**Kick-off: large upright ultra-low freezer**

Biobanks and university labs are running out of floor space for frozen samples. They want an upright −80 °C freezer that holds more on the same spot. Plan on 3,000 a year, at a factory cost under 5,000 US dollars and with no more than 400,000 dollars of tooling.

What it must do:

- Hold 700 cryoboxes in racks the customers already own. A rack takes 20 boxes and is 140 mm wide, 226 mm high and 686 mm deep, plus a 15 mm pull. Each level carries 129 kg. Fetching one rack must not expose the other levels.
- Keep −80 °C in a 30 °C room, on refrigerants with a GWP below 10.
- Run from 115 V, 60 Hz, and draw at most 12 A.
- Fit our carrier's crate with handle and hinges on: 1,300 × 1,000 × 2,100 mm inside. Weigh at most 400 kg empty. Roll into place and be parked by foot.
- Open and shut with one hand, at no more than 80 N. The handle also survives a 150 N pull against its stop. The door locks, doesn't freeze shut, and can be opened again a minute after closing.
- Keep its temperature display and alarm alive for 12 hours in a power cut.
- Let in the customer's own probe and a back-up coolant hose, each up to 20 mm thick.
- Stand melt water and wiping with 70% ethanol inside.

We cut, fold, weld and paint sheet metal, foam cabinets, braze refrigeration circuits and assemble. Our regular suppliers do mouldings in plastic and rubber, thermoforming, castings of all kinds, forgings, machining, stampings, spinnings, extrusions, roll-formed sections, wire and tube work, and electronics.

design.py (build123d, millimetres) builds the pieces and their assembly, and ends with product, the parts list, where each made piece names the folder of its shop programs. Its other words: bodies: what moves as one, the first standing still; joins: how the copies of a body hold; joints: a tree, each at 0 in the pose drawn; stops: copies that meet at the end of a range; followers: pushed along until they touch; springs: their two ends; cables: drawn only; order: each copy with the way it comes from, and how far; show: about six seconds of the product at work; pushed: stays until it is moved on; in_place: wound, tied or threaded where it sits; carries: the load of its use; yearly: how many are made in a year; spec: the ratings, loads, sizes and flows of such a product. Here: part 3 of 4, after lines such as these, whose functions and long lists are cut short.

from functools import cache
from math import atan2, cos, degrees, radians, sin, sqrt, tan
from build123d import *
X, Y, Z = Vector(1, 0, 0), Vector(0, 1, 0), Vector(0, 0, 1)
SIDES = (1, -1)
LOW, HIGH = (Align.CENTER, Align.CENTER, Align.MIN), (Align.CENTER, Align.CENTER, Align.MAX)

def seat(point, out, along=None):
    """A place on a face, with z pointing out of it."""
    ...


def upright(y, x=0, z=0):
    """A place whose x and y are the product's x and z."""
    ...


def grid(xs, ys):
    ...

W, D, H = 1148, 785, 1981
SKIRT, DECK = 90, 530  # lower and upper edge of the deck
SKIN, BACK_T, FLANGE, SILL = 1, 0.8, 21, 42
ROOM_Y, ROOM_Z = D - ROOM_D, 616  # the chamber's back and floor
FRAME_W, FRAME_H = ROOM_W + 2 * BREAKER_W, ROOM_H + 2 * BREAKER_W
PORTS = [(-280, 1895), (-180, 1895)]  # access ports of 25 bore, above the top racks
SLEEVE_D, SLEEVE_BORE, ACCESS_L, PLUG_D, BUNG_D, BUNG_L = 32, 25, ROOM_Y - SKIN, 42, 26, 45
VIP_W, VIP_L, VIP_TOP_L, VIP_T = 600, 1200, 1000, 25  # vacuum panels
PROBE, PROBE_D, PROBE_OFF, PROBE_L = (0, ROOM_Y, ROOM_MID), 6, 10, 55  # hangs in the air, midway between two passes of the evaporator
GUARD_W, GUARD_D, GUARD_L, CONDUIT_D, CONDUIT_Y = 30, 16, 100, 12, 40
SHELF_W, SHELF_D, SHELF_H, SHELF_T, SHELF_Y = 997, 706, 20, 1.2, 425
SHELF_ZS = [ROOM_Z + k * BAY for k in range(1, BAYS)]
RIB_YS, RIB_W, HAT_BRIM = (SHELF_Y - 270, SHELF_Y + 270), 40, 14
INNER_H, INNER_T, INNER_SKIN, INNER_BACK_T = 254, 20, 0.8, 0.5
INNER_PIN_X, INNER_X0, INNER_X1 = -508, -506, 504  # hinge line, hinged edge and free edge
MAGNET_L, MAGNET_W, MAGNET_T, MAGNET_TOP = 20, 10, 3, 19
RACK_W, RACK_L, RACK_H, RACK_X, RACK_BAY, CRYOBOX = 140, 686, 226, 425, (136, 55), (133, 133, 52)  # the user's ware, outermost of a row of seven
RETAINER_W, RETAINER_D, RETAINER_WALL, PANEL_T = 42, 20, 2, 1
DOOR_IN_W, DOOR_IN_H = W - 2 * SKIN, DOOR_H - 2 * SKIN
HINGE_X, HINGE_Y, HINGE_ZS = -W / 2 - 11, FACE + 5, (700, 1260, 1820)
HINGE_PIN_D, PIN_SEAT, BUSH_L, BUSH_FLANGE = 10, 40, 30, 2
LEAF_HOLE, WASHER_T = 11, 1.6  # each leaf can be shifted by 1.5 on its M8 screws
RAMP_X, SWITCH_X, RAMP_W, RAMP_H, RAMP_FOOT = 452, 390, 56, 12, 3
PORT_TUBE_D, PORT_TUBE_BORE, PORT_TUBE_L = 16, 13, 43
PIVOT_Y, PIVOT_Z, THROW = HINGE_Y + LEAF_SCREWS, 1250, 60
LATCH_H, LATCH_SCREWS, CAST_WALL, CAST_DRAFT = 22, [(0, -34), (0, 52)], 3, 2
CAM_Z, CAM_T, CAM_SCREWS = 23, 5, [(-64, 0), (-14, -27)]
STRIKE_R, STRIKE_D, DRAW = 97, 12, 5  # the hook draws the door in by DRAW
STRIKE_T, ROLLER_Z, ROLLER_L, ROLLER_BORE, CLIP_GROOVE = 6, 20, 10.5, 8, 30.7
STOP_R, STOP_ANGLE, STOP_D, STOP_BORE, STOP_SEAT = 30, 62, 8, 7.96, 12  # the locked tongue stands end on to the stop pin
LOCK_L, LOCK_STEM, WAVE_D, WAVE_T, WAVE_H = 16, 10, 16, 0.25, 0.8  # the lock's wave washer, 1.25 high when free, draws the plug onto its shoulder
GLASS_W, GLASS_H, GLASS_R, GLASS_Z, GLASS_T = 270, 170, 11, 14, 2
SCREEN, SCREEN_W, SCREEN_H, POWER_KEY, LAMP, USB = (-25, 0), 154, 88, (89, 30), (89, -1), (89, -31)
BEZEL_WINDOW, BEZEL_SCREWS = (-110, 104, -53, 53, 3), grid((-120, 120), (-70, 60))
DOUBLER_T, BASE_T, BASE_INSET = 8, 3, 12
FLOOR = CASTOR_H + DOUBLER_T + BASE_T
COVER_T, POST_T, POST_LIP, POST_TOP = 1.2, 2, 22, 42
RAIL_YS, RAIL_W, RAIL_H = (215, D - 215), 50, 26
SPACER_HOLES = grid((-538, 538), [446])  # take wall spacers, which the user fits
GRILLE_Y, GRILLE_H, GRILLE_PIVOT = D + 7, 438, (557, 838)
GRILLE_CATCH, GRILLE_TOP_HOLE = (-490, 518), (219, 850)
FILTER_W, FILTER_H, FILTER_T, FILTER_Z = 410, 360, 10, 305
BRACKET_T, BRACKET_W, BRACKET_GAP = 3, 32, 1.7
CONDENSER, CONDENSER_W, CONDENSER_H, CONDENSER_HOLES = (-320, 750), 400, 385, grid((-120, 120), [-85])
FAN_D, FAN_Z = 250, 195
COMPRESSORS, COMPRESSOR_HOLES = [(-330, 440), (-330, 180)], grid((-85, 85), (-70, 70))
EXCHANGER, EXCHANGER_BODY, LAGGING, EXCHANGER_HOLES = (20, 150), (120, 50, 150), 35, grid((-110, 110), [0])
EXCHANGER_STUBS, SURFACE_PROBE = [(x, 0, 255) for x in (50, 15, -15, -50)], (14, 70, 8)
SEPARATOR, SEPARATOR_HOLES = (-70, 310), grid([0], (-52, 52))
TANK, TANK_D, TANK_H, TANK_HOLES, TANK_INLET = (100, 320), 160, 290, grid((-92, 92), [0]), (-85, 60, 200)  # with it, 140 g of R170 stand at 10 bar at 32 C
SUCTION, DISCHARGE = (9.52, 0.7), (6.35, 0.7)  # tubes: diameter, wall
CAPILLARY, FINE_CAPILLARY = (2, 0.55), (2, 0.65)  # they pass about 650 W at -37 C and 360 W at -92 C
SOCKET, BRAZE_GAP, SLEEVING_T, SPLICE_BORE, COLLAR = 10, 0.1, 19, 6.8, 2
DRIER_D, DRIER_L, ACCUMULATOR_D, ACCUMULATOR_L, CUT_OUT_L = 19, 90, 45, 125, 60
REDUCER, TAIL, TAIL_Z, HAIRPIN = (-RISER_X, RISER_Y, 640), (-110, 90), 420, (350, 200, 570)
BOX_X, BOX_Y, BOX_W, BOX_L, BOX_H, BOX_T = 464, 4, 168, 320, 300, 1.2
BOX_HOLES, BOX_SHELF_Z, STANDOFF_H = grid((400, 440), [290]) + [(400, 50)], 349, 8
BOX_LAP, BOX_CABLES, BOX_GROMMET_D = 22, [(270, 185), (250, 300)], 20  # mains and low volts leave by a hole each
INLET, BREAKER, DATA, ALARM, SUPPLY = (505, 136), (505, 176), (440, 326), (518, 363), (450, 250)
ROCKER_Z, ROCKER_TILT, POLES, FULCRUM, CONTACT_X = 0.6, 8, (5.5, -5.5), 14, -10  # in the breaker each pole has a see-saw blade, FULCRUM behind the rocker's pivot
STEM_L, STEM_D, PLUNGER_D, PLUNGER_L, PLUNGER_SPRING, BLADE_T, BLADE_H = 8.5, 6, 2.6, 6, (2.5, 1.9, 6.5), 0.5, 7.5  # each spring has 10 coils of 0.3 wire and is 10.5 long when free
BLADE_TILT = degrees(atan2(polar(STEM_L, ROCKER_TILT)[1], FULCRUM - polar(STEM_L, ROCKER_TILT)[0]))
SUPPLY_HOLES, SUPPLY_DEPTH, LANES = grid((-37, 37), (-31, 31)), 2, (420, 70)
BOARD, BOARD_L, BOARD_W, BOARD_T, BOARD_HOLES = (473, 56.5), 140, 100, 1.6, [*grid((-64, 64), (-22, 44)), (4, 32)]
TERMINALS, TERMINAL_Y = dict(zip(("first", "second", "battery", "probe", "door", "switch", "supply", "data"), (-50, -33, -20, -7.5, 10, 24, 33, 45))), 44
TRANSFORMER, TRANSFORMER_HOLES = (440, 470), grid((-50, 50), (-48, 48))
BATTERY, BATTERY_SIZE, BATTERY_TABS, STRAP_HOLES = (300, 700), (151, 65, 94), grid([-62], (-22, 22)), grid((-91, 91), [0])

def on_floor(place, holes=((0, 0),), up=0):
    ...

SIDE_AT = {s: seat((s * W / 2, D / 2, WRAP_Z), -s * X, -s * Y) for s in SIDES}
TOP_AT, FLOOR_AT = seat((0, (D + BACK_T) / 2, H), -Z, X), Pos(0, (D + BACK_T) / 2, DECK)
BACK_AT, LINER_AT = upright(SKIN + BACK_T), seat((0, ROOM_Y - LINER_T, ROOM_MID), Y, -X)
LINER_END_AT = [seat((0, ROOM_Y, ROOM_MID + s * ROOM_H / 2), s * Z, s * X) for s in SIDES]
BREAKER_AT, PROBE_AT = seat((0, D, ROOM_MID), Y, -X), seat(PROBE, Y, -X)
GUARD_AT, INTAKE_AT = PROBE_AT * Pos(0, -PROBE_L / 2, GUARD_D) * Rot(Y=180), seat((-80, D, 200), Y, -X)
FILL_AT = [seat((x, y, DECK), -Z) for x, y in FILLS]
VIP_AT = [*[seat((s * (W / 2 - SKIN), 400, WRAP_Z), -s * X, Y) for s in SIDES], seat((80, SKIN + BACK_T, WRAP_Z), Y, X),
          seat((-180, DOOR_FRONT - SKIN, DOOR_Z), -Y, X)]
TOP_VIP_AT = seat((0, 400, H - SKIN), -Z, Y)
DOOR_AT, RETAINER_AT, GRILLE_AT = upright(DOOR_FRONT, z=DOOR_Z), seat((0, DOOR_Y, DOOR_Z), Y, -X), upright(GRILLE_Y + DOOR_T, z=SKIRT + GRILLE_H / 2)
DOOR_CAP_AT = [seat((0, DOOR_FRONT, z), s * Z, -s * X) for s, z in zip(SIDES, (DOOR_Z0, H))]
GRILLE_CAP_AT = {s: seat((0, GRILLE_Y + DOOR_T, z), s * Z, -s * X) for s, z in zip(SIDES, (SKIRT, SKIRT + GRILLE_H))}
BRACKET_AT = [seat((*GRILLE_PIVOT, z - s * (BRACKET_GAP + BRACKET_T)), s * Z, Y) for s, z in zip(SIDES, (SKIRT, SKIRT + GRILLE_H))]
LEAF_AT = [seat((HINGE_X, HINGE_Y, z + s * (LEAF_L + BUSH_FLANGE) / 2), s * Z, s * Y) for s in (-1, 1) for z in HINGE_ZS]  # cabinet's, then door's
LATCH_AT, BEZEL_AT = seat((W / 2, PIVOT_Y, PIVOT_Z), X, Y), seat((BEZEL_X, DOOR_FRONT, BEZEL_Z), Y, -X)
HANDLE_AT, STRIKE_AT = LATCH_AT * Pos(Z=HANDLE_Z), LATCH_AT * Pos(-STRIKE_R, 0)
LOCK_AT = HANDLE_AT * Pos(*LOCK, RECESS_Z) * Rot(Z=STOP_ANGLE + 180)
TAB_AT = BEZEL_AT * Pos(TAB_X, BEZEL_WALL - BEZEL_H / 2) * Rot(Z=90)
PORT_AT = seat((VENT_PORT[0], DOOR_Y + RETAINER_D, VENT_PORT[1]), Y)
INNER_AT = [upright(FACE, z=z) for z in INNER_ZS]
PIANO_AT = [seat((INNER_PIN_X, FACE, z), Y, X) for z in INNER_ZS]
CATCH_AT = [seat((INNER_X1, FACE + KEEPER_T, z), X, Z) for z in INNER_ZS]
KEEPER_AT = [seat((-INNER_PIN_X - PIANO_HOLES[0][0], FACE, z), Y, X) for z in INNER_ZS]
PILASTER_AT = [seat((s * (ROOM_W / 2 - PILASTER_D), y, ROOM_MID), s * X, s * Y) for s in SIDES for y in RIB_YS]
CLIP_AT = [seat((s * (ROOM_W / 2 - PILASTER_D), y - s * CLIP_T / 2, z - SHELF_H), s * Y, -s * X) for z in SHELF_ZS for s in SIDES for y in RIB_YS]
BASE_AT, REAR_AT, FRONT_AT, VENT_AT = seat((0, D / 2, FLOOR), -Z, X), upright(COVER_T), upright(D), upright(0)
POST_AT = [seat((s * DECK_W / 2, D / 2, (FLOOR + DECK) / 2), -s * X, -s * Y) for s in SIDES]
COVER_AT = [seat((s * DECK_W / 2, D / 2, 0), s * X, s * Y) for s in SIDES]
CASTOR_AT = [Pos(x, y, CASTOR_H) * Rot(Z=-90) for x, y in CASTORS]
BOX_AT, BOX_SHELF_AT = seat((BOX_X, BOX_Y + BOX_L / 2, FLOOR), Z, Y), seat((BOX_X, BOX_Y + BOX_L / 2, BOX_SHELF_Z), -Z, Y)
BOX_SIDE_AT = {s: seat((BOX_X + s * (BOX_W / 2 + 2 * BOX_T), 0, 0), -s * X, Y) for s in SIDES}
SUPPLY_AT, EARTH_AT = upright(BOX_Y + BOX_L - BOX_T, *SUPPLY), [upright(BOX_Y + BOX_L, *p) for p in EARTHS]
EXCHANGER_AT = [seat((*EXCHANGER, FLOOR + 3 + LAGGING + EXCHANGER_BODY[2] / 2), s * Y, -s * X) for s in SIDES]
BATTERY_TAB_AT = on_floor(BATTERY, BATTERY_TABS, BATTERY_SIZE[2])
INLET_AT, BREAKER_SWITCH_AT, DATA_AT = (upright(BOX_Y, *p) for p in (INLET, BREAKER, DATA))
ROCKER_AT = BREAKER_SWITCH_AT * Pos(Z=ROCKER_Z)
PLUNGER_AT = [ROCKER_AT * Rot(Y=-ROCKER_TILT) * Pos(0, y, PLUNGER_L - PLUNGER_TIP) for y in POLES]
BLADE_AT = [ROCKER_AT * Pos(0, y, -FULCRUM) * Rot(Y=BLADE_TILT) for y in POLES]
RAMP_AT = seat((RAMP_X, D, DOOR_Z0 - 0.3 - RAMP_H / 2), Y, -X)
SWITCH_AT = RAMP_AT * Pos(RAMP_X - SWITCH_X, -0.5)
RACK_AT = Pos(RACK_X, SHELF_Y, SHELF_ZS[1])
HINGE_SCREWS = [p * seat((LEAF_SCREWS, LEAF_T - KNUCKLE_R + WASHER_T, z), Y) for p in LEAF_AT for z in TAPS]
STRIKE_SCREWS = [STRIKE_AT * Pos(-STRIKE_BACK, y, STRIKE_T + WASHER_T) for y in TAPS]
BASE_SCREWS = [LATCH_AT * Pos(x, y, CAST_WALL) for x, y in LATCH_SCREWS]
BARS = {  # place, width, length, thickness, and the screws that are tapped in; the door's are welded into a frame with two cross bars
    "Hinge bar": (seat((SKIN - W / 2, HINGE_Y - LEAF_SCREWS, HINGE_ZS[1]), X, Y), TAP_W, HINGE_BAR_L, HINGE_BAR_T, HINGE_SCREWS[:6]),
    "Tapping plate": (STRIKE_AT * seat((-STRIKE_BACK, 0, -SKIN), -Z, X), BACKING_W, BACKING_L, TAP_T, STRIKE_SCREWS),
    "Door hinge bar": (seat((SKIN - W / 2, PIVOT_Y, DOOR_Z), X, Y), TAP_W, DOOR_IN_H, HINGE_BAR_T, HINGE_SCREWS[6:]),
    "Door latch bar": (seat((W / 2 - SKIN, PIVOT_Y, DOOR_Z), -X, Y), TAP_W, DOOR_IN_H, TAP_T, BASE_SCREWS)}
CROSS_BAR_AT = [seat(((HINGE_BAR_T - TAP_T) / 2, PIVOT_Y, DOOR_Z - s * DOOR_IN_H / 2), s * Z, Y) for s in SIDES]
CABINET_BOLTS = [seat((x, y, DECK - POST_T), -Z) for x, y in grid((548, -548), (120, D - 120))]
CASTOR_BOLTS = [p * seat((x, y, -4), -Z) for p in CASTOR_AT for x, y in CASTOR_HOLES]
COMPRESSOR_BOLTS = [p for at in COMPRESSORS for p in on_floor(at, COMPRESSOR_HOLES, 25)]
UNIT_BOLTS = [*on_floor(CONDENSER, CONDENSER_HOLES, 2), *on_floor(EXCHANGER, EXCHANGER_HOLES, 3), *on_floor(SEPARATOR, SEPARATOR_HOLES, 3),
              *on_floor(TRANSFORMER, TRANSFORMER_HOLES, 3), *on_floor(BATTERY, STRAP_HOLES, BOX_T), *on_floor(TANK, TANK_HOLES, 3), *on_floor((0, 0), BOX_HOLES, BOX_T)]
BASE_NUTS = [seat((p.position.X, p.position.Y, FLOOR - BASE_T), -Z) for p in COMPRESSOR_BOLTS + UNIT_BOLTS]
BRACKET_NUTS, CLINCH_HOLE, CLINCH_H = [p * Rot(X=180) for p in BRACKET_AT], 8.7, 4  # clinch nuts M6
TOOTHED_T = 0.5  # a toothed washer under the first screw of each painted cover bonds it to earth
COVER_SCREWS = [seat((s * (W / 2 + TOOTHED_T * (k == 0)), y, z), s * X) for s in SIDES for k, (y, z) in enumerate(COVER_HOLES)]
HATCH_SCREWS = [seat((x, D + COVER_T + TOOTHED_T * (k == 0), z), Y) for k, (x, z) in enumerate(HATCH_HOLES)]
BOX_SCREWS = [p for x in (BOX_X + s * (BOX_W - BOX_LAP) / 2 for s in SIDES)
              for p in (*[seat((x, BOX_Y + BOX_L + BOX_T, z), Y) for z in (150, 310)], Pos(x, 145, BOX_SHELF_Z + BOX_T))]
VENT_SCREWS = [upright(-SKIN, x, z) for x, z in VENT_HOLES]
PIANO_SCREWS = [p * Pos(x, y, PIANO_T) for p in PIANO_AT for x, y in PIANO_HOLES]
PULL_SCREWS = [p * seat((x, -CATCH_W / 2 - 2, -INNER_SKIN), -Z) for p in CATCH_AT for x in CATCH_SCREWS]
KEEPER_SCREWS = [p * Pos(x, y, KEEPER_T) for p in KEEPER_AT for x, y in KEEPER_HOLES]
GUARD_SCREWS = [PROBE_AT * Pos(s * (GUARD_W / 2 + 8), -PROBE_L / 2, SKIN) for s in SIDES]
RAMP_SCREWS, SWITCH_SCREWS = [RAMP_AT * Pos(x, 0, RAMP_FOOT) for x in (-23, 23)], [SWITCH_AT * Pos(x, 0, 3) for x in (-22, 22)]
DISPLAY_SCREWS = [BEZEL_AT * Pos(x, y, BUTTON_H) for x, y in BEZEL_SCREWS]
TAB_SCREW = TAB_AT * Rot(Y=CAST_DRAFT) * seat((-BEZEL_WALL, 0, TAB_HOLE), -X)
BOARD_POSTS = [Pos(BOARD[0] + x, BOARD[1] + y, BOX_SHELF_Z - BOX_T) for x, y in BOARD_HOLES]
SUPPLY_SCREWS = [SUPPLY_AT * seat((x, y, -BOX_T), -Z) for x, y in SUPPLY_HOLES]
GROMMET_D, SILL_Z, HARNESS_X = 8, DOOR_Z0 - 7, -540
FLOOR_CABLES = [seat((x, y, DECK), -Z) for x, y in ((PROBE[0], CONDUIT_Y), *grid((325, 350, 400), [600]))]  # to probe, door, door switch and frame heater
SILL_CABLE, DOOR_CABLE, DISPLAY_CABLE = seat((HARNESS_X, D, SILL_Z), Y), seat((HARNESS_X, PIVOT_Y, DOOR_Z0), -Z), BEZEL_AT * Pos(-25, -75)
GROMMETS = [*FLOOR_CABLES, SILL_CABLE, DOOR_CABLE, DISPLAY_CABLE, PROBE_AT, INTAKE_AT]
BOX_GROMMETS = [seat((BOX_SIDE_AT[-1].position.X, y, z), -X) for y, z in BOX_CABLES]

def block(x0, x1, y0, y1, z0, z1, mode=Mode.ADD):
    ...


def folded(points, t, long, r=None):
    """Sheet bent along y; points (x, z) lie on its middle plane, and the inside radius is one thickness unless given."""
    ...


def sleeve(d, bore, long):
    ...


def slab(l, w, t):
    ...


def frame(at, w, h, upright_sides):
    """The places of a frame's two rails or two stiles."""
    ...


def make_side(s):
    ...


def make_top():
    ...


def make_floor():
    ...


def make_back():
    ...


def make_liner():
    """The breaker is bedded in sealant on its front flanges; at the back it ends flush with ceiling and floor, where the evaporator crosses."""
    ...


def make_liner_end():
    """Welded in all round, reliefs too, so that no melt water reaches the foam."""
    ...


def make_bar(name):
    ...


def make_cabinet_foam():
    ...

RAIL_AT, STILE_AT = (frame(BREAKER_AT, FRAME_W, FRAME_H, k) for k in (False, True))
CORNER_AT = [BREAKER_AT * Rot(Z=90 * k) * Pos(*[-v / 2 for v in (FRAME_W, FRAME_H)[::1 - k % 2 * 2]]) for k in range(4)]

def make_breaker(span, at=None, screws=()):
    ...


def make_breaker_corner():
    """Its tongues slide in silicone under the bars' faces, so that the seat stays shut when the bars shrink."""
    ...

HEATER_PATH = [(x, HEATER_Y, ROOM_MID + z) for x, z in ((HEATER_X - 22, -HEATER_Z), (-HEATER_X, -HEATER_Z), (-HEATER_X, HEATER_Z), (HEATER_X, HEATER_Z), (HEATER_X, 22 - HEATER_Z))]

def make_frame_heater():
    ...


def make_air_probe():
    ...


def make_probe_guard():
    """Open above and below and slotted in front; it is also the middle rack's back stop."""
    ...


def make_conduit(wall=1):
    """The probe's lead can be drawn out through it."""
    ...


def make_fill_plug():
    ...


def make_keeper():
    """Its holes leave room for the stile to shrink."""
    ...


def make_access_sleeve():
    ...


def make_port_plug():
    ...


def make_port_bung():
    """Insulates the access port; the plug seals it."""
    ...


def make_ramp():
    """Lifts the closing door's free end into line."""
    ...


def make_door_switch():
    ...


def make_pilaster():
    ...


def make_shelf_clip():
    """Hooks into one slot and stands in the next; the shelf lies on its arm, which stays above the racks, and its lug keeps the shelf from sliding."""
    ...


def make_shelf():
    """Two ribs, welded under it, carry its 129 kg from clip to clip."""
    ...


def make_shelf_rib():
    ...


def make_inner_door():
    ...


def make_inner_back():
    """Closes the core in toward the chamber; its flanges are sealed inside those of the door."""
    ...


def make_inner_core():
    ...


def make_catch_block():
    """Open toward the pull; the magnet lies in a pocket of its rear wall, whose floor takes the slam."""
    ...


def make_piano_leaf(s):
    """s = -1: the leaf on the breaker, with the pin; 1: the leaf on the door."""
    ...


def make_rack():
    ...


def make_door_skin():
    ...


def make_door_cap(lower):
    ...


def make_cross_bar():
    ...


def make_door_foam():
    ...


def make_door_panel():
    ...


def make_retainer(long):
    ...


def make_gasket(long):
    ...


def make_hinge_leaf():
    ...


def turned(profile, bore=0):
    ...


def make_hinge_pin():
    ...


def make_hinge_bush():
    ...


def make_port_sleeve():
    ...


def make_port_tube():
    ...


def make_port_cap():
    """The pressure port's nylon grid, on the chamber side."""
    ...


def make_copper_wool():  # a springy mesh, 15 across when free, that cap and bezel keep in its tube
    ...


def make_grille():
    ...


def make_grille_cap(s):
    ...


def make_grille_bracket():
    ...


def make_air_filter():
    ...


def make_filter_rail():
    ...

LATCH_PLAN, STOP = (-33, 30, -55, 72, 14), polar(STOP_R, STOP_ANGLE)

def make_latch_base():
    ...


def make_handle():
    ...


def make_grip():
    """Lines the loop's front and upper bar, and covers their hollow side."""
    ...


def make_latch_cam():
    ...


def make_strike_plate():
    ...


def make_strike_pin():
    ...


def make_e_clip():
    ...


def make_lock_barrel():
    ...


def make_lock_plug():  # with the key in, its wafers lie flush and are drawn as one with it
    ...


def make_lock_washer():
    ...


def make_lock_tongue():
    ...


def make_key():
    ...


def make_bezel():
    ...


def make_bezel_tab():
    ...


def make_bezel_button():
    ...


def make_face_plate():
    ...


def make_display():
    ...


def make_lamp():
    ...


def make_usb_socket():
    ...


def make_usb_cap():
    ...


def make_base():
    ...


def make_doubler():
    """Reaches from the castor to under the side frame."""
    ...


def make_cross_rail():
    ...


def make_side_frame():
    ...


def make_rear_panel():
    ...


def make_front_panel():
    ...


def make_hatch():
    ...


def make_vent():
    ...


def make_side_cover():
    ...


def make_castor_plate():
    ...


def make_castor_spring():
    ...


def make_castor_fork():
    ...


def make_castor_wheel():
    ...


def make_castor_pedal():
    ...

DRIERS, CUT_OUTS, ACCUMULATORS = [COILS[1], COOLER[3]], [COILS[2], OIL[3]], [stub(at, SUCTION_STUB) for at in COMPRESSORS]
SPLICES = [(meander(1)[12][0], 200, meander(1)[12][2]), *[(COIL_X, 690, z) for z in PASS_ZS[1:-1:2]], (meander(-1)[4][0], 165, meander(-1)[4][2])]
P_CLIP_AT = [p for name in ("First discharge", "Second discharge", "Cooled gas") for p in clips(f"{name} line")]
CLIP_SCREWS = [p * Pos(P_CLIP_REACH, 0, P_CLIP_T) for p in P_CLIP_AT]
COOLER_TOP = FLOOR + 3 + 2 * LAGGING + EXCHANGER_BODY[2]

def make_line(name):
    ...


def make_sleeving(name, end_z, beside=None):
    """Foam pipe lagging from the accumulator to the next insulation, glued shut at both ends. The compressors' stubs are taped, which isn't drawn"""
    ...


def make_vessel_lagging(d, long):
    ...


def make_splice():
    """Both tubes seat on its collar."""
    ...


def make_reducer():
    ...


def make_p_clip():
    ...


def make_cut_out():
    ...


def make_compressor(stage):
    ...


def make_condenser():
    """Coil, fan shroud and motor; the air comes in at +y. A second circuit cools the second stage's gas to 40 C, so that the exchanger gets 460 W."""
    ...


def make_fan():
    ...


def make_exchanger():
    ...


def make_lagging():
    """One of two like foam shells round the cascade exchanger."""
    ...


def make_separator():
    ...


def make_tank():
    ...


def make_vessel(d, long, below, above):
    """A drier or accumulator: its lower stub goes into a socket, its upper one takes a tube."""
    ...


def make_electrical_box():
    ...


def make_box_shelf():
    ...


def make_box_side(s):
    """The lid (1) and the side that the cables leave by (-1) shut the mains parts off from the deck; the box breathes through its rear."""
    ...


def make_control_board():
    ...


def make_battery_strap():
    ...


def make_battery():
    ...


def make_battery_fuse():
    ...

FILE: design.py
def make_saddle():
    with BuildPart() as saddle:
        Box(20, 24, 2, align=LOW)
        Box(5, 18, 43, align=LOW)
        block(-3, 3, -7, 7, 5, 41, Mode.SUBTRACT)
    return saddle.part


def make_transformer():
    with BuildPart() as transformer:
        block(-65, 65, -58, 58, 0, 3)
        with Locations(*TRANSFORMER_HOLES):
            Hole(3.3)
        block(-65, 65, -32, 32, 0, 155)
        block(-38, 38, -55, 55, 30, 125)
    return transformer.part


def make_power_supply():
    with BuildPart() as supply:
        Box(99, 82, 30, align=LOW)
        block(33, 50, -41, 41, 14, 30, Mode.SUBTRACT)  # the terminals' step
        with Locations(*SUPPLY_HOLES):
            Hole(1.5, SUPPLY_DEPTH + 0.5)
    return supply.part


def panel_part(w, h, cut_w, cut_h, deep, well, tabs):
    """A snap-in part: rim, body, snaps, a well in its face and push-on tabs behind."""
    with BuildPart() as part:
        Box(w, h, 2.2, align=LOW)
        Box(cut_w - 0.3, cut_h - 0.3, deep, align=HIGH)
        with BuildSketch(Plane.XZ):
            Polygon((cut_w / 2 - 0.5, -BOX_T - 0.1), (cut_w / 2 + 0.6, -BOX_T - 0.1), (cut_w / 2 - 0.5, -8), align=None)
            mirror(about=Plane.YZ)
        extrude(amount=cut_h / 4, both=True)
        with Locations((0, 0, 2.2)):
            Box(*well, align=HIGH, mode=Mode.SUBTRACT)
        if tabs:
            with Locations(*[(x, y, -deep) for x, y in tabs]):
                Box(0.8, 6.3, 9, align=HIGH)
    return part.part


INLET_TABS, BREAKER_TABS = [(-9, -3), (9, -3), (0, 5)], grid((CONTACT_X, 0), POLES)


def make_inlet():
    with BuildPart() as inlet:
        add(panel_part(38, 30, 32.5, 24.5, 22, (29, 21, 20), INLET_TABS))  # IEC 60320 C20
        with Locations(*[(x, y, -18) for x, y in ((-6.5, -4), (6.5, -4), (0, 4))]):
            Box(5, 2, 16, align=LOW)
    return inlet.part


def make_breaker_housing():  # the middle tabs end in the blades' fulcrums, the others in the fixed contacts; the thermal trip is left off
    with BuildPart() as housing:
        add(panel_part(32, 25, 30.2, 22.2, 17, (27.6, 20, 17.5), BREAKER_TABS))
        with Locations(seat((0, 0, ROCKER_Z), Y)):
            Cylinder(0.65, 21.4, mode=Mode.SUBTRACT)
        with BuildSketch(*[Plane((0, y, ROCKER_Z - FULCRUM), X, -Y) for y in POLES]):
            Polygon((0, 0), (-1, -2), (1, -2), align=None)
            with Locations(Rot(Z=BLADE_TILT) * Pos(CONTACT_X, BLADE_H - BLADE_T / 2)):
                Rectangle(3, 8, align=(Align.CENTER, Align.MAX))
        extrude(amount=STEM_D / 2, both=True)
    return housing.part


def make_rocker():
    """Each stem holds a sprung plunger, and its round end stands in the blade's trough, so that it forces stuck contacts open."""
    with BuildPart() as rocker:
        with BuildSketch(Plane.XZ):
            Polygon((0, 1.4), (13, 5.2), (13, -0.2), (-13, -3.8), (-13, 1.4), align=None)
        extrude(amount=9.8, both=True)
        with Locations(seat((0, 0, 0), Y)):
            Cylinder(0.6, 21.2)
        with Locations(*[Rot(Y=-ROCKER_TILT) * Pos(0, y, -STEM_L) for y in POLES]):
            Box(PLUNGER_D + 1, STEM_D, STEM_L, align=LOW)
            Cylinder(STEM_D / 2, STEM_D, rotation=(90, 0, 0))
        with Locations(*[ROCKER_AT.inverse() * p * Pos(Z=PLUNGER_SPRING[2]) for p in PLUNGER_AT]):
            Cylinder(PLUNGER_D / 2 + 0.05, FULCRUM, align=HIGH, mode=Mode.SUBTRACT)
    return rocker.part


def make_plunger():
    with BuildPart() as plunger:
        Cylinder(PLUNGER_D / 2, PLUNGER_L - PLUNGER_D / 2, align=HIGH)
        with Locations((0, 0, PLUNGER_D / 2 - PLUNGER_L)):
            Sphere(PLUNGER_D / 2)
    return plunger.part


def make_contact_blade():
    x, z = (STEM_D + BLADE_T) / 2 + 0.05, BLADE_T / 2
    return folded([(CONTACT_X - 1.5, BLADE_H), (-x, BLADE_H), (-x, z), (x, z), (x, BLADE_H - 1)], BLADE_T, STEM_D)


def make_ring_terminal():
    with BuildPart() as terminal:
        add(sleeve(8, 4.3, 1))
        block(-2, 2, -8, -3, 0, 1)
        with Locations(seat((0, -7, 2), -Y)):
            add(sleeve(4, 2.4, 7))
    return terminal.part


def make_grommet(d=GROMMET_D, bore=5, t=SKIN):
    r = d / 2
    return turned([(r, -t - 2), (r + 0.8, -t), (r, -t), (r, 0), (r + 1.5, 0), (r + 1.5, 1.5)], bore)


def make_vacuum_panel(long=VIP_L):
    return slab(VIP_W, long, VIP_T)


# ---------------------------------------------------------------- standard parts
@cache
def screw(d, long, head, high, kind="pan"):
    with BuildPart() as part:
        if kind == "hex":
            with BuildSketch():
                RegularPolygon(head / 2, 6, major_radius=False)
            extrude(amount=high)
        elif kind == "flat":
            Cone(d / 2, head / 2, high, align=HIGH)
        else:
            Cylinder(head / 2, high, align=LOW)
            fillet(part.edges().sort_by(Axis.Z)[-1], (0.8 if kind == "button" else 0.45) * high)
        Cylinder(d / 2, long, align=HIGH)
        chamfer(part.edges().sort_by(Axis.Z)[0], (0.38 if kind == "tapping" else 0.1) * d)
        if kind != "hex":
            with BuildSketch(Plane.XY.offset(0 if kind == "flat" else high)):
                if kind in ("button", "flat"):
                    RegularPolygon(0.31 * d, 6, major_radius=False)
                else:
                    Rectangle(0.9 * d, 0.2 * d)
                    Rectangle(0.2 * d, 0.9 * d)
            extrude(amount=-0.55 * high, mode=Mode.SUBTRACT)
    return part.part


def nut(d, flats, high):
    with BuildPart() as part:
        with BuildSketch():
            RegularPolygon(flats / 2, 6, major_radius=False)
            Circle(d / 2, mode=Mode.SUBTRACT)
        extrude(amount=high)
    return part.part


def dowel(d, long):
    return turned([(0.4 * d, 0), (d / 2, 0.1 * d), (d / 2, long - 0.1 * d), (0.4 * d, long)])


def make_pivot():
    with BuildPart() as pivot:
        add(turned([(4.1, -16), (5, -15.1), (5, 0), (5.98, 0), (5.98, 20), (9, 20), (9, 27.3), (8.3, 28)]))  # ISO 7379, 12 x 20
        with BuildSketch(Plane.XY.offset(28)):
            RegularPolygon(3, 6, major_radius=False)
        extrude(amount=-4.9, mode=Mode.SUBTRACT)
    return pivot.part


def copies(piece, places):
    return [p * piece for p in places]


if __name__ == "__main__":
    m8x20, m6x12, tapping_42, tapping_35 = screw(8, 20, 14, 4.4, "button"), screw(6, 12, 10, 4, "hex"), screw(4.2, 9.5, 8, 3.5, "tapping"), screw(3.5, 13, 6.6, 2.9, "tapping")
    magnet, clinch_nut = slab(MAGNET_L, MAGNET_T, MAGNET_W), turned([(CLINCH_HOLE / 2, -0.9), (CLINCH_HOLE / 2, 0), (5.5, 0), (5.5, CLINCH_H)], 6)
    floor_nuts = [Pos(p.position.X, p.position.Y, DECK + SKIN) for p in CABINET_BOLTS]
    air_probe = make_air_probe()
    door_rails, door_stiles = (frame(RETAINER_AT, DOOR_IN_W, DOOR_IN_H, k) for k in (False, True))
    glass, floor_units = BEZEL_AT * Pos(Z=GLASS_Z), {at: Pos(*at, FLOOR) for at in (CONDENSER, *COMPRESSORS, EXCHANGER, SEPARATOR, TANK, TRANSFORMER, BATTERY)}
    assembly = Compound(children=[
        BASE_AT * make_base(),  # Base-1
        *copies(make_doubler(), CASTOR_AT),  # Castor doubler
        *copies(make_cross_rail(), [Pos(0, y, FLOOR - BASE_T - RAIL_H) * Rot(Z=90) for y in RAIL_YS]),  # Cross rail
        *copies(make_side_frame(), POST_AT),  # Side frame
        REAR_AT * make_rear_panel(),  # Rear panel-1
        FRONT_AT * make_front_panel(),  # Front panel-1
        *copies(make_grille_bracket(), BRACKET_AT),  # Grille bracket
        *copies(make_filter_rail(), [seat((CONDENSER[0], D, FILTER_Z - s * (FILTER_H / 2 + (s < 0))), Y, s * Z) for s in SIDES]),  # Filter rail
        *copies(clinch_nut, [*[seat((x, COVER_T, z), Y) for x, z in SPACER_HOLES], *floor_nuts, *BRACKET_NUTS, *BASE_NUTS]),  # Clinch nut
        *copies(make_castor_plate(), CASTOR_AT),  # Castor plate
        *copies(make_castor_fork(), CASTOR_AT),  # Castor fork
        *copies(make_castor_wheel(), CASTOR_AT),  # Castor wheel
        *copies(make_castor_pedal(), CASTOR_AT),  # Castor pedal
        *copies(make_castor_spring(), CASTOR_AT),  # Castor leaf spring
        *copies(screw(8, 12, 13, 5.3, "hex"), CASTOR_BOLTS),  # Castor bolt
        VENT_AT * make_vent(),  # Vent-1
        *copies(make_side_cover(), COVER_AT),  # Side cover
        FRONT_AT * make_hatch(),  # Battery hatch-1
        *copies(tapping_42, COVER_SCREWS + VENT_SCREWS + DISPLAY_SCREWS + [TAB_SCREW] + HATCH_SCREWS + BOX_SCREWS + CLIP_SCREWS),  # Cover screw
        INTAKE_AT * air_probe,  # Intake probe-1
        upright(D, CONDENSER[0], FILTER_Z) * make_air_filter(),  # Air filter-1
        GRILLE_AT * make_grille(),  # Grille-1
        GRILLE_CAP_AT[1] * make_grille_cap(1),  # Lower grille cap-1
        GRILLE_CAP_AT[-1] * make_grille_cap(-1),  # Upper grille cap-1
        *copies(m6x12, [p * Pos(Z=CLINCH_H) for p in BRACKET_NUTS]),  # Grille pin
        *copies(sleeve(12, 6.4, 1.6), [p * Pos(Z=BRACKET_T) for p in BRACKET_AT]),  # Grille washer
        upright(GRILLE_Y, *GRILLE_CATCH) * turned([(6, 0), (6, GRILLE_Y - D)]),  # Grille magnet-1

        floor_units[CONDENSER] * make_condenser(),  # Condenser-1
        floor_units[CONDENSER] * seat((0, -53, FAN_Z), Y) * make_fan(),  # Condenser fan-1
        floor_units[COMPRESSORS[0]] * make_compressor(1),  # First compressor-1
        floor_units[COMPRESSORS[1]] * make_compressor(2),  # Second compressor-1
        floor_units[EXCHANGER] * make_exchanger(),  # Cascade exchanger-1
        EXCHANGER_AT[1] * Pos(Z=EXCHANGER_BODY[1] / 2) * slab(*SURFACE_PROBE),  # Exchanger probe-1
        *copies(make_lagging(), EXCHANGER_AT),  # Exchanger lagging
        floor_units[SEPARATOR] * make_separator(),  # Oil separator-1
        floor_units[TANK] * make_tank(),  # Expansion tank-1
        *copies(make_cut_out(), map(Pos, CUT_OUTS)),  # Pressure switch
        *copies(make_vessel(DRIER_D, DRIER_L, DISCHARGE, CAPILLARY), map(Pos, DRIERS)),  # Drier
        *copies(make_vessel(ACCUMULATOR_D, ACCUMULATOR_L, SUCTION, SUCTION), map(Pos, ACCUMULATORS)),  # Accumulator
        Pos() * make_line("First discharge line"),  # First discharge line-1
        Pos() * make_line("First capillary"),  # First capillary-1
        Pos() * make_line("First suction line"),  # First suction line-1
        Pos() * make_line("Second discharge line"),  # Second discharge line-1
        Pos() * make_line("Cooled gas line"),  # Cooled gas line-1
        Pos() * make_line("Oil return"),  # Oil return-1
        Pos() * make_line("Tank line"),  # Tank line-1
        Pos() * make_line("Hot gas line"),  # Hot gas line-1
        Pos() * make_line("Second capillary"),  # Second capillary-1
        Pos() * make_line("Second suction line"),  # Second suction line-1
        Pos() * make_line("Evaporator inlet"),  # Evaporator inlet-1
        Pos() * make_line("Evaporator top"),  # Evaporator top-1
        *copies(make_line("Evaporator loop"), [Pos(Z=z - SPLICES[1][2]) for _, _, z in SPLICES[1:-2]]),  # Evaporator loop
        Pos() * make_line("Evaporator bottom"),  # Evaporator bottom-1
        Pos() * make_line("Evaporator outlet"),  # Evaporator outlet-1
        *copies(make_splice(), [*[seat(p, Y) for p in SPLICES], Pos(*TAIL, TAIL_Z)]),  # Splice
        Pos(REDUCER) * make_reducer(),  # Reducer-1
        *copies(make_p_clip(), P_CLIP_AT),  # P-clip
        Pos() * make_sleeving("First suction line", COOLER_TOP, "First capillary"),  # First suction lagging-1
        Pos() * make_sleeving("Second suction line", DECK),  # Second suction lagging-1
        Pos(DRIERS[1].X, DRIERS[1].Y, COOLER_TOP) * make_vessel_lagging(DRIER_D, DECK - COOLER_TOP),  # Inlet lagging-1
        *copies(make_vessel_lagging(ACCUMULATOR_D, ACCUMULATOR_L), [Pos(p + SOCKET * Z) for p in ACCUMULATORS]),  # Accumulator lagging
        *copies(screw(6, 35, 10, 4, "hex"), COMPRESSOR_BOLTS),  # Compressor bolt
        *copies(m6x12, UNIT_BOLTS + CABINET_BOLTS),  # Deck bolt

        BOX_AT * make_electrical_box(),  # Electrical box-1
        BOX_SHELF_AT * make_box_shelf(),  # Box shelf-1
        BOX_SIDE_AT[1] * make_box_side(1),  # Box lid-1
        BOX_SIDE_AT[-1] * make_box_side(-1),  # Box side-1
        *copies(make_grommet(BOX_GROMMET_D, 15, BOX_T), BOX_GROMMETS),  # Box grommet
        *copies(sleeve(4.2, 3, STANDOFF_H), BOARD_POSTS),  # Standoff
        Pos(*BOARD, BOX_SHELF_Z - BOX_T + STANDOFF_H) * make_control_board(),  # Control board-1
        *copies(screw(3, 6, 5.6, 2.4), [p * Pos(Z=STANDOFF_H + BOARD_T) for p in BOARD_POSTS]),  # Small screw
        *copies(screw(3, 3, 5.6, 2.4), SUPPLY_SCREWS),  # Supply screw
        SUPPLY_AT * make_power_supply(),  # Power supply-1
        INLET_AT * make_inlet(),  # Mains inlet-1
        BREAKER_SWITCH_AT * make_breaker_housing(),  # Mains breaker-1
        ROCKER_AT * make_rocker(),  # Breaker rocker-1
        *copies(make_plunger(), PLUNGER_AT),  # Rocker plunger
        *copies(sleeve(*PLUNGER_SPRING), PLUNGER_AT),  # Rocker spring
        *copies(make_contact_blade(), BLADE_AT),  # Contact blade
        DATA_AT * panel_part(56, 12, 52, 9, 14, (48, 6, 9), ()),  # Data socket-1
        *copies(turned([(2, 0), (2, 12)]), EARTH_AT),  # Earth stud

        *copies(make_ring_terminal(), [p * Pos(Z=BOX_T) for p in EARTH_AT]),  # Earth terminal
        *copies(sleeve(8, 4.3, TOOTHED_T), [p * Pos(Z=BOX_T + 1) for p in EARTH_AT] + [p * Pos(Z=-TOOTHED_T) for p in COVER_SCREWS[::6] + HATCH_SCREWS[:1]]),  # Toothed washer
        *copies(nut(4, 7, 3.2), [p * Pos(Z=BOX_T + 1.5) for p in EARTH_AT]),  # Earth nut
        *copies(make_saddle(), on_floor((0, 0), grid((180, -100), LANES))),  # Cable saddle
        *copies(make_grommet(), GROMMETS),  # Grommet
        floor_units[TRANSFORMER] * make_transformer(),  # Transformer-1
        floor_units[BATTERY] * make_battery(),  # Battery-1
        floor_units[BATTERY] * make_battery_strap(),  # Battery strap-1
        BATTERY_TAB_AT[0] * make_battery_fuse(),  # Battery fuse-1

        SIDE_AT[1] * make_side(1),  # Latch side-1
        SIDE_AT[-1] * make_side(-1),  # Hinge side-1
        TOP_AT * make_top(),  # Top-1
        FLOOR_AT * make_floor(),  # Cabinet floor-1
        BACK_AT * make_back(),  # Back-1
        *copies(make_vacuum_panel(), VIP_AT),  # Vacuum panel
        TOP_VIP_AT * make_vacuum_panel(VIP_TOP_L),  # Top vacuum panel-1
        BARS["Hinge bar"][0] * make_bar("Hinge bar"),  # Hinge bar-1
        BARS["Tapping plate"][0] * make_bar("Tapping plate"),  # Tapping plate-1
        LINER_AT * make_liner(),  # Liner-1
        *copies(make_liner_end(), LINER_END_AT),  # Liner end
        *copies(make_pilaster(), PILASTER_AT),  # Pilaster
        *copies(make_access_sleeve(), [upright(ROOM_Y, *p) for p in PORTS]),  # Access sleeve
        *copies(make_port_bung(), [upright(ROOM_Y, *p) for p in PORTS]),  # Port bung
        *copies(make_port_plug(), [upright(SKIN, *p) for p in PORTS]),  # Port plug
        Pos() * make_cabinet_foam(),  # Cabinet foam-1
        *copies(make_fill_plug(), FILL_AT),  # Fill plug
        *copies(make_breaker(FRAME_W), RAIL_AT),  # Breaker rail
        STILE_AT[0] * make_breaker(FRAME_H, STILE_AT[0], PIANO_SCREWS),  # Hinge stile-1
        STILE_AT[1] * make_breaker(FRAME_H, STILE_AT[1], KEEPER_SCREWS),  # Latch stile-1
        *copies(make_breaker_corner(), CORNER_AT),  # Breaker corner
        Pos() * make_frame_heater(),  # Frame heater-1
        *copies(make_keeper(), KEEPER_AT),  # Keeper strip
        PROBE_AT * air_probe,  # Chamber probe-1
        GUARD_AT * make_probe_guard(),  # Probe guard-1
        Pos() * make_conduit(),  # Probe conduit-1
        RAMP_AT * make_ramp(),  # Door ramp-1
        SWITCH_AT * make_door_switch(),  # Door switch-1

        *copies(make_shelf_clip(), CLIP_AT),  # Shelf clip
        *copies(make_shelf(), [seat((0, SHELF_Y, z), -Z, X) for z in SHELF_ZS]),  # Shelf
        *copies(make_shelf_rib(), [Pos(0, y, z - SHELF_H) * Rot(Z=90) for z in SHELF_ZS for y in RIB_YS]),  # Shelf rib
        RACK_AT * make_rack(),  # Rack-1
        RACK_AT * Pos(0, 2 * (RACK_BAY[0] + 1), 1) * slab(*CRYOBOX),  # Cryobox-1
        *copies(make_inner_door(), INNER_AT),  # Inner door
        *copies(make_inner_core(), [p * Pos((INNER_X0 + INNER_X1) / 2, 0, INNER_SKIN) for p in INNER_AT]),  # Inner door core
        *copies(make_inner_back(), [p * Pos((INNER_X0 + INNER_X1) / 2, 0, INNER_T) * Rot(X=180) for p in INNER_AT]),  # Inner door back
        *copies(make_catch_block(), CATCH_AT),  # Catch block
        *copies(magnet, [*[p * Pos(0, -MAGNET_T / 2, MAGNET_TOP - MAGNET_W) for p in CATCH_AT], door_rails[0] * Pos(-SWITCH_X, RETAINER_WALL + MAGNET_T / 2, 2.5)]),  # Magnet
        *copies(make_piano_leaf(-1), PIANO_AT),  # Fixed hinge leaf
        *copies(make_piano_leaf(1), PIANO_AT),  # Moving hinge leaf
        *copies(tapping_35, PIANO_SCREWS + PULL_SCREWS + RAMP_SCREWS + SWITCH_SCREWS + KEEPER_SCREWS + GUARD_SCREWS),  # Stainless screw

        DOOR_AT * make_door_skin(),  # Door skin-1
        DOOR_CAP_AT[0] * make_door_cap(True),  # Lower door cap-1
        DOOR_CAP_AT[1] * make_door_cap(False),  # Upper door cap-1
        BARS["Door hinge bar"][0] * make_bar("Door hinge bar"),  # Door hinge bar-1
        BARS["Door latch bar"][0] * make_bar("Door latch bar"),  # Door latch bar-1
        *copies(make_cross_bar(), CROSS_BAR_AT),  # Door cross bar
        DOOR_AT * make_door_foam(),  # Door foam-1
        RETAINER_AT * Pos(Z=RETAINER_D) * make_door_panel(),  # Door panel-1
        *copies(make_retainer(DOOR_IN_W), door_rails),  # Retainer rail
        *copies(make_retainer(DOOR_IN_H), door_stiles),  # Retainer stile
        *copies(make_gasket(DOOR_IN_W), door_rails),  # Short gasket
        *copies(make_gasket(DOOR_IN_H), door_stiles),  # Long gasket
        PORT_AT * Pos(Z=PANEL_T) * make_port_sleeve(),  # Pressure port sleeve-1
        PORT_AT * Pos(Z=4) * make_port_tube(),  # Pressure port tube-1
        PORT_AT * Pos(Z=9) * sleeve(SLEEVE_BORE + 0.8, PORT_TUBE_D - 0.4, 38),  # Port heater-1
        PORT_AT * Pos(Z=4) * make_copper_wool(),  # Copper wool-1
        PORT_AT * Rot(X=180) * make_port_cap(),  # Port cap-1
        *copies(make_hinge_leaf(), LEAF_AT),  # Hinge leaf
        *copies(make_hinge_pin(), [Pos(HINGE_X, HINGE_Y, z) for z in HINGE_ZS]),  # Hinge pin
        *copies(make_hinge_bush(), [Pos(HINGE_X, HINGE_Y, z - BUSH_FLANGE / 2) for z in HINGE_ZS]),  # Hinge bush
        *copies(m8x20, HINGE_SCREWS + STRIKE_SCREWS),  # Hinge screw
        *copies(sleeve(16, 8.4, WASHER_T), [p * Pos(Z=-WASHER_T) for p in HINGE_SCREWS + STRIKE_SCREWS]),  # Hinge washer

        STRIKE_AT * make_strike_plate(),  # Strike plate-1
        STRIKE_AT * make_strike_pin(),  # Strike pin-1
        STRIKE_AT * Pos(Z=ROLLER_Z) * sleeve(STRIKE_D, ROLLER_BORE, ROLLER_L),  # Strike roller-1
        STRIKE_AT * Pos(Z=CLIP_GROOVE) * make_e_clip(),  # Roller clip-1
        LATCH_AT * make_latch_base(),  # Latch base-1
        *copies(screw(8, 12, 14, 4.4, "button"), BASE_SCREWS),  # Latch screw
        LATCH_AT * Pos(*STOP, LATCH_H - STOP_SEAT) * dowel(STOP_D, 24),  # Stop pin-1
        LATCH_AT * Pos(Z=LATCH_H) * make_pivot(),  # Pivot screw-1
        HANDLE_AT * make_handle(),  # Handle-1
        HANDLE_AT * make_grip(),  # Grip-1
        LATCH_AT * Pos(Z=CAM_Z) * make_latch_cam(),  # Latch cam-1
        *copies(screw(5, 16, 11.2, 3.1, "flat"), [LATCH_AT * seat((x, y, CAM_Z), -Z) for x, y in CAM_SCREWS]),  # Cam screw
        LOCK_AT * make_lock_barrel(),  # Lock barrel-1
        LOCK_AT * make_lock_plug(),  # Lock plug-1
        LOCK_AT * Pos(Z=-LOCK_L - WAVE_H) * make_lock_washer(),  # Lock wave washer-1
        LOCK_AT * make_lock_tongue(),  # Lock tongue-1
        LOCK_AT * Pos(Z=-CAST_WALL - 3) * nut(19, 22, 3),  # Lock nut-1
        LOCK_AT * make_key(),  # Key-1

        BEZEL_AT * make_bezel(),  # Bezel-1
        TAB_AT * make_bezel_tab(),  # Bezel tab-1
        *copies(make_bezel_button(), [BEZEL_AT * Pos(p) for p in BEZEL_SCREWS]),  # Bezel button
        glass * make_face_plate(),  # Face plate-1
        glass * Pos(SCREEN) * make_display(),  # Display-1
        glass * Pos(*POWER_KEY, -3) * slab(15, 11, 3),  # Power key-1
        glass * Pos(*LAMP, -1) * make_lamp(),  # Status lamp-1
        glass * Pos(USB) * make_usb_socket(),  # USB socket-1
        glass * Pos(*USB, GLASS_T) * make_usb_cap(),  # USB cap-1
    ])


# ---------------------------------------------------------------- product: its words
def made(material, finish, *names, **more):
    return {name: {"folder": name.lower().replace(" ", "_"), "material": material, "finish": finish, **more} for name in names}


def unit(sold_as, material, finish, grams, **more):
    return {"bought": sold_as, "material": material, "finish": finish, "grams": grams, **more}


def thread(male, d, pitch, z0, z1, at=(0, 0)):
    return {"male": male, "d": d, "pitch": pitch, "from": [*at, z0], "to": [*at, z1]}


def each(name, last, first=1):
    return [f"{name}-{k}" for k in range(first, last + 1)]


def one(*names):
    return [f"{name}-1" for name in names]


def join(kind, host, copies):
    return [[copy, host, kind] for copy in copies]


def put(copies, way, travel):
    return {"put": copies, "from": list(way), "travel": travel}


def group(name, steps, way, travel):
    return [{"group": name, "steps": steps}, put([f"@{name}"], way, travel)]


def hinge(name, on, at, axis, span=None, **more):
    return {"name": name, "type": "hinge", "on": on, "moves": name, "at": list(at), "axis": list(axis), **({"range": span} if span else {}), **more}


def slide(name, on, at, axis, travel, **more):
    return {**hinge(name, on, at, axis, [0, travel]), "type": "slide", **more}


def act(name, joint, grip, at, hold, by, curve, source="worked"):
    return {"act": name, "joint": joint, "from": curve[0][0], "to": curve[-1][0], "grip": grip, "at": list(at), "hold": hold, "by": by, "curve": curve, "source": source}


# ---------------------------------------------------------------- wiring
def cable(d, finish, *points, on_door=0):
    """Straight runs with round corners; the last on_door points swing with the door."""
    points, runs = [Vector(p) for p in points], []
    for k, (a, b) in enumerate(zip(points, points[1:])):
        way, corner = (b - a).normalized(), min(15, (b - a).length / 3)
        for i, p in ((k, a + way * corner * (k > 0)), (k + 1, b - way * corner * (b is not points[-1]))):
            runs.append(["door" if i >= len(points) - on_door else "cabinet", list(p), list(way)])
    return {"d": d, "finish": finish, "through": runs}


def leads(d, colours, apart, *points, **more):
    """Two leads side by side, or three with the earth between them."""
    return [cable(d, f"{colour} plastic", *[Vector(p) + s * apart / 2 for p in points], **more) for s, colour in zip((*SIDES, 0), colours)]


def earth_lead(stud, *points):
    """From the ring terminal on a stud."""
    return cable(3, "green plastic", *[(stud * Pos(0, y, z)).position for y, z in ((-13, BOX_T + 2), (-24, BOX_T + 2), (-24, 50))], *points)


def terminal(name):
    """From a terminal block on the board, and over the shelf's edge."""
    x, y, z = BOARD[0] + TERMINALS[name], BOARD[1] + TERMINAL_Y, BOX_SHELF_Z + 12
    lane = y + 90 + TERMINALS[name]
    return (x, y, z), (x, lane, z), (TRUNK_X - 40 + TERMINALS[name] / 2, lane, z)


def through(hole, reach=15):
    """Into a grommet from outside."""
    return [(hole * Pos(Z=z)).position for z in (reach, -reach)]


def to_breaker(d, tabs, apart, *points):
    """Live and neutral, each to its own pole."""
    return [cable(d, f"{colour} plastic", *[Vector(p) + s * apart / 2 for p in points], *[p + z * Z for p in tabs]) for s, z, colour in zip(SIDES, POLES, MAINS)]


def up_through(hole):
    return [hole.position - 130 * Z, hole.position + 25 * Z]


MAINS, EARTHED, LOW_VOLTS, TRUNK_X = ("brown", "blue"), ("brown", "blue", "green"), ("red", "black"), BOX_X - BOX_W / 2 - 20
INLET_OUT = Vector(INLET[0], BOX_Y + 30, INLET[1] - 3)
SWITCH_IN, SWITCH_OUT = [[Vector(BREAKER[0] + x, BOX_Y + 25 + y, BREAKER[1]) for y in (reach, 0)] for x, reach in ((CONTACT_X, 30), (0, 60))]
SUPPLY_IN, SUPPLY_OUT = [(SUPPLY_AT * Pos(42, z, 14)).position for z in (-22, 22)]
PRIMARY, SECONDARY = [Vector(TRANSFORMER[0] + x, TRANSFORMER[1] - 55, FLOOR + 100) for x in (20, -20)]
DRIVES = [(Vector(x + 55, y - 95, FLOOR + 85), lane) for (x, y), lane in zip(COMPRESSORS, LANES)]
FAN_MOTOR, SCREEN_BACK = Vector(CONDENSER[0] + 45, CONDENSER[1] - 120, FLOOR + FAN_Z), (BEZEL_AT * Pos(*SCREEN, GLASS_Z - 10)).position
PROBE_LEAD = [(130, 140, 50), (15, 140, 50), (15, 125, 4), (15, 80, 4), (0, 80, 33), (0, SURFACE_PROBE[1] / 2, 30)]  # into the exchanger's lagging beside a stub
MAINS_OUT, LOW_OUT = [through(hole, 20) for hole in BOX_GROMMETS]
CUT_OUT_LEADS = [[(-95, 684, 400), (-110, 560, 400), (-120, 385, 240)], [(-70, 290, 385), (-110, 250, 385), (-110, 115, 240)]]
CABLES = [
    # mains: inlet to breaker, breaker to supply and transformer, transformer to drives, fan and frame heater; each has its earth
    *to_breaker(3, SWITCH_IN, 17 * X, INLET_OUT, INLET_OUT + 25 * Y),
    earth_lead(EARTH_AT[0], INLET_OUT + (0, 200, 8), INLET_OUT + 8 * Z),
    earth_lead(EARTH_AT[1], SUPPLY_IN + (0, -40, 10), SUPPLY_IN + 10 * Z),
    earth_lead(EARTH_AT[2], *[p + 5 * Y for p in MAINS_OUT[::-1]], (TRUNK_X, 345, 175), PRIMARY - (0, 50, 15), PRIMARY - 15 * Z),
    *to_breaker(2, SWITCH_OUT, 16 * X, SUPPLY_IN, SUPPLY_IN - 40 * Y),
    *to_breaker(3, SWITCH_OUT, 16 * X + 4 * Z, PRIMARY, PRIMARY - 50 * Y, (TRUNK_X, 345, 190), *MAINS_OUT),
    *[lead for end, lane in DRIVES
      for lead in leads(3, EARTHED, 8 * Z, SECONDARY, SECONDARY - 30 * Y, (250, 400, 150), (220, lane, 130), (-130, lane, 130), end + 50 * X, end)],
    *leads(2, EARTHED, 8 * Z, SECONDARY, SECONDARY - 30 * Y, (300, 450, 250), FAN_MOTOR + (120, -40, 0), FAN_MOTOR + 30 * X, FAN_MOTOR),
    *leads(1.6, EARTHED, 3.2 * X, SECONDARY, SECONDARY - 30 * Y, (TRUNK_X, 400, 300), *up_through(FLOOR_CABLES[3]),
           *[Vector(HEATER_PATH[0]) + p for p in ((10, -30, 8), (10, 0, 8), (0, 0, 0))]),
    # each pressure switch opens its drive's interlock, whatever the board commands
    *[lead for at, way, (end, _) in zip(CUT_OUTS, CUT_OUT_LEADS, DRIVES) for lead in leads(1.6, LOW_VOLTS, 2 * Y, at + CUT_OUT_L * Z, *way, end + (50, 0, 45), end + 45 * Z)],
    # low volts: supply and battery to the board, and the board to drives, data socket, probes, door switch and display
    *leads(2, LOW_VOLTS, 3.5 * X + 2 * Y, *terminal("supply"), *LOW_OUT, SUPPLY_OUT - 40 * Y, SUPPLY_OUT),
    *[cable(2, f"{colour} plastic", *terminal("battery"), (250, 500, 300), tab.position + 60 * Z, tab.position + top * Z)
      for colour, tab, top in zip(LOW_VOLTS, BATTERY_TAB_AT, (30, 6))],
    *[cable(4, "grey plastic", *terminal(name), (220, lane, 145), (-130, lane, 145), end + (50, 0, 25), end + 25 * Z)
      for name, (end, lane) in zip(("first", "second"), DRIVES)],
    cable(4, "grey plastic", *terminal("data"), *[p - 4 * Y for p in LOW_OUT], (DATA[0], 60, DATA[1]), (DATA[0], BOX_Y + 14, DATA[1])),
    *leads(1.6, LOW_VOLTS, 1.8 * X, *terminal("probe"), *up_through(FLOOR_CABLES[0]), (PROBE[0], CONDUIT_Y, PROBE[2]), through(PROBE_AT, 6)[1]),
    *leads(1.6, LOW_VOLTS, 1.8 * X, *terminal("probe"), (250, 500, 280), (20, 720, 200), *[through(INTAKE_AT, reach)[1] for reach in (40, 6)]),
    *leads(1.6, LOW_VOLTS, 1.8 * X, *terminal("probe"), *[(EXCHANGER_AT[1] * Pos(p)).position for p in PROBE_LEAD]),
    *leads(1.6, LOW_VOLTS, 1.8 * X, *terminal("switch"), *up_through(FLOOR_CABLES[2]), (SWITCH_X, D - 40, SILL_Z), (SWITCH_X, D, SILL_Z)),
    cable(4.5, "grey plastic", *terminal("door"), *up_through(FLOOR_CABLES[1]), *through(SILL_CABLE, 20)[::-1],
          (HARNESS_X + 70, 812, SILL_Z - 4), (HARNESS_X + 70, 845, SILL_Z - 4),  # slack for the door's swing
          *through(DOOR_CABLE, 10),
          DOOR_CABLE.position + 40 * Z, (DISPLAY_CABLE.position.X, PIVOT_Y, 620), *through(DISPLAY_CABLE, 8)[::-1], SCREEN_BACK + (0, 4, -50), on_door=8),
    # in the bezel: display to port heater, power key, lamp and USB socket
    *leads(1.6, LOW_VOLTS, 1.8 * X, SCREEN_BACK + (36, 3, -50), *[PORT_AT.position + (0, y, 10.5) for y in (58, 47)], on_door=3),
    *[lead for (x, y), half, z in ((POWER_KEY, 7.5, 1.5), (LAMP, 1, 4), (USB, 11, 4))
      for lead in leads(1, LOW_VOLTS, 2 * Z, *[(BEZEL_AT * Pos(u, y, GLASS_Z - z)).position for u in (SCREEN[0] + SCREEN_W / 2 + 6, x - half)], on_door=2)]]

# ---------------------------------------------------------------- product
PAINT, STAINLESS = "#dcdad6 paint", "stainless steel 304"
CASTOR, PIANO = "heavy-duty swivel castor 75 x 46 with brake, plate 100 x 85, 500 kg", "piano hinge 40 x 1.2, 240 long, stainless, holes every 60"
CAM_LOCK, COIL_UNIT = "cam lock 19 x 16, cam 35", "finned condenser 400 x 385, two circuits, with fan 230 V 16 W"
MAINS_SWITCH, COMPRESSOR = "rocker circuit breaker, 2 poles, 250 V 15 A, plunger springs 3 N, rocker 5 N", "hermetic compressor with variable-speed drive, 230 V 550 W, power factor 0.95"
DOOR_SWING, INNER_SWING, GRILLE_SWING = 180, 122, 225  # an inner door swings until it meets the open outer door
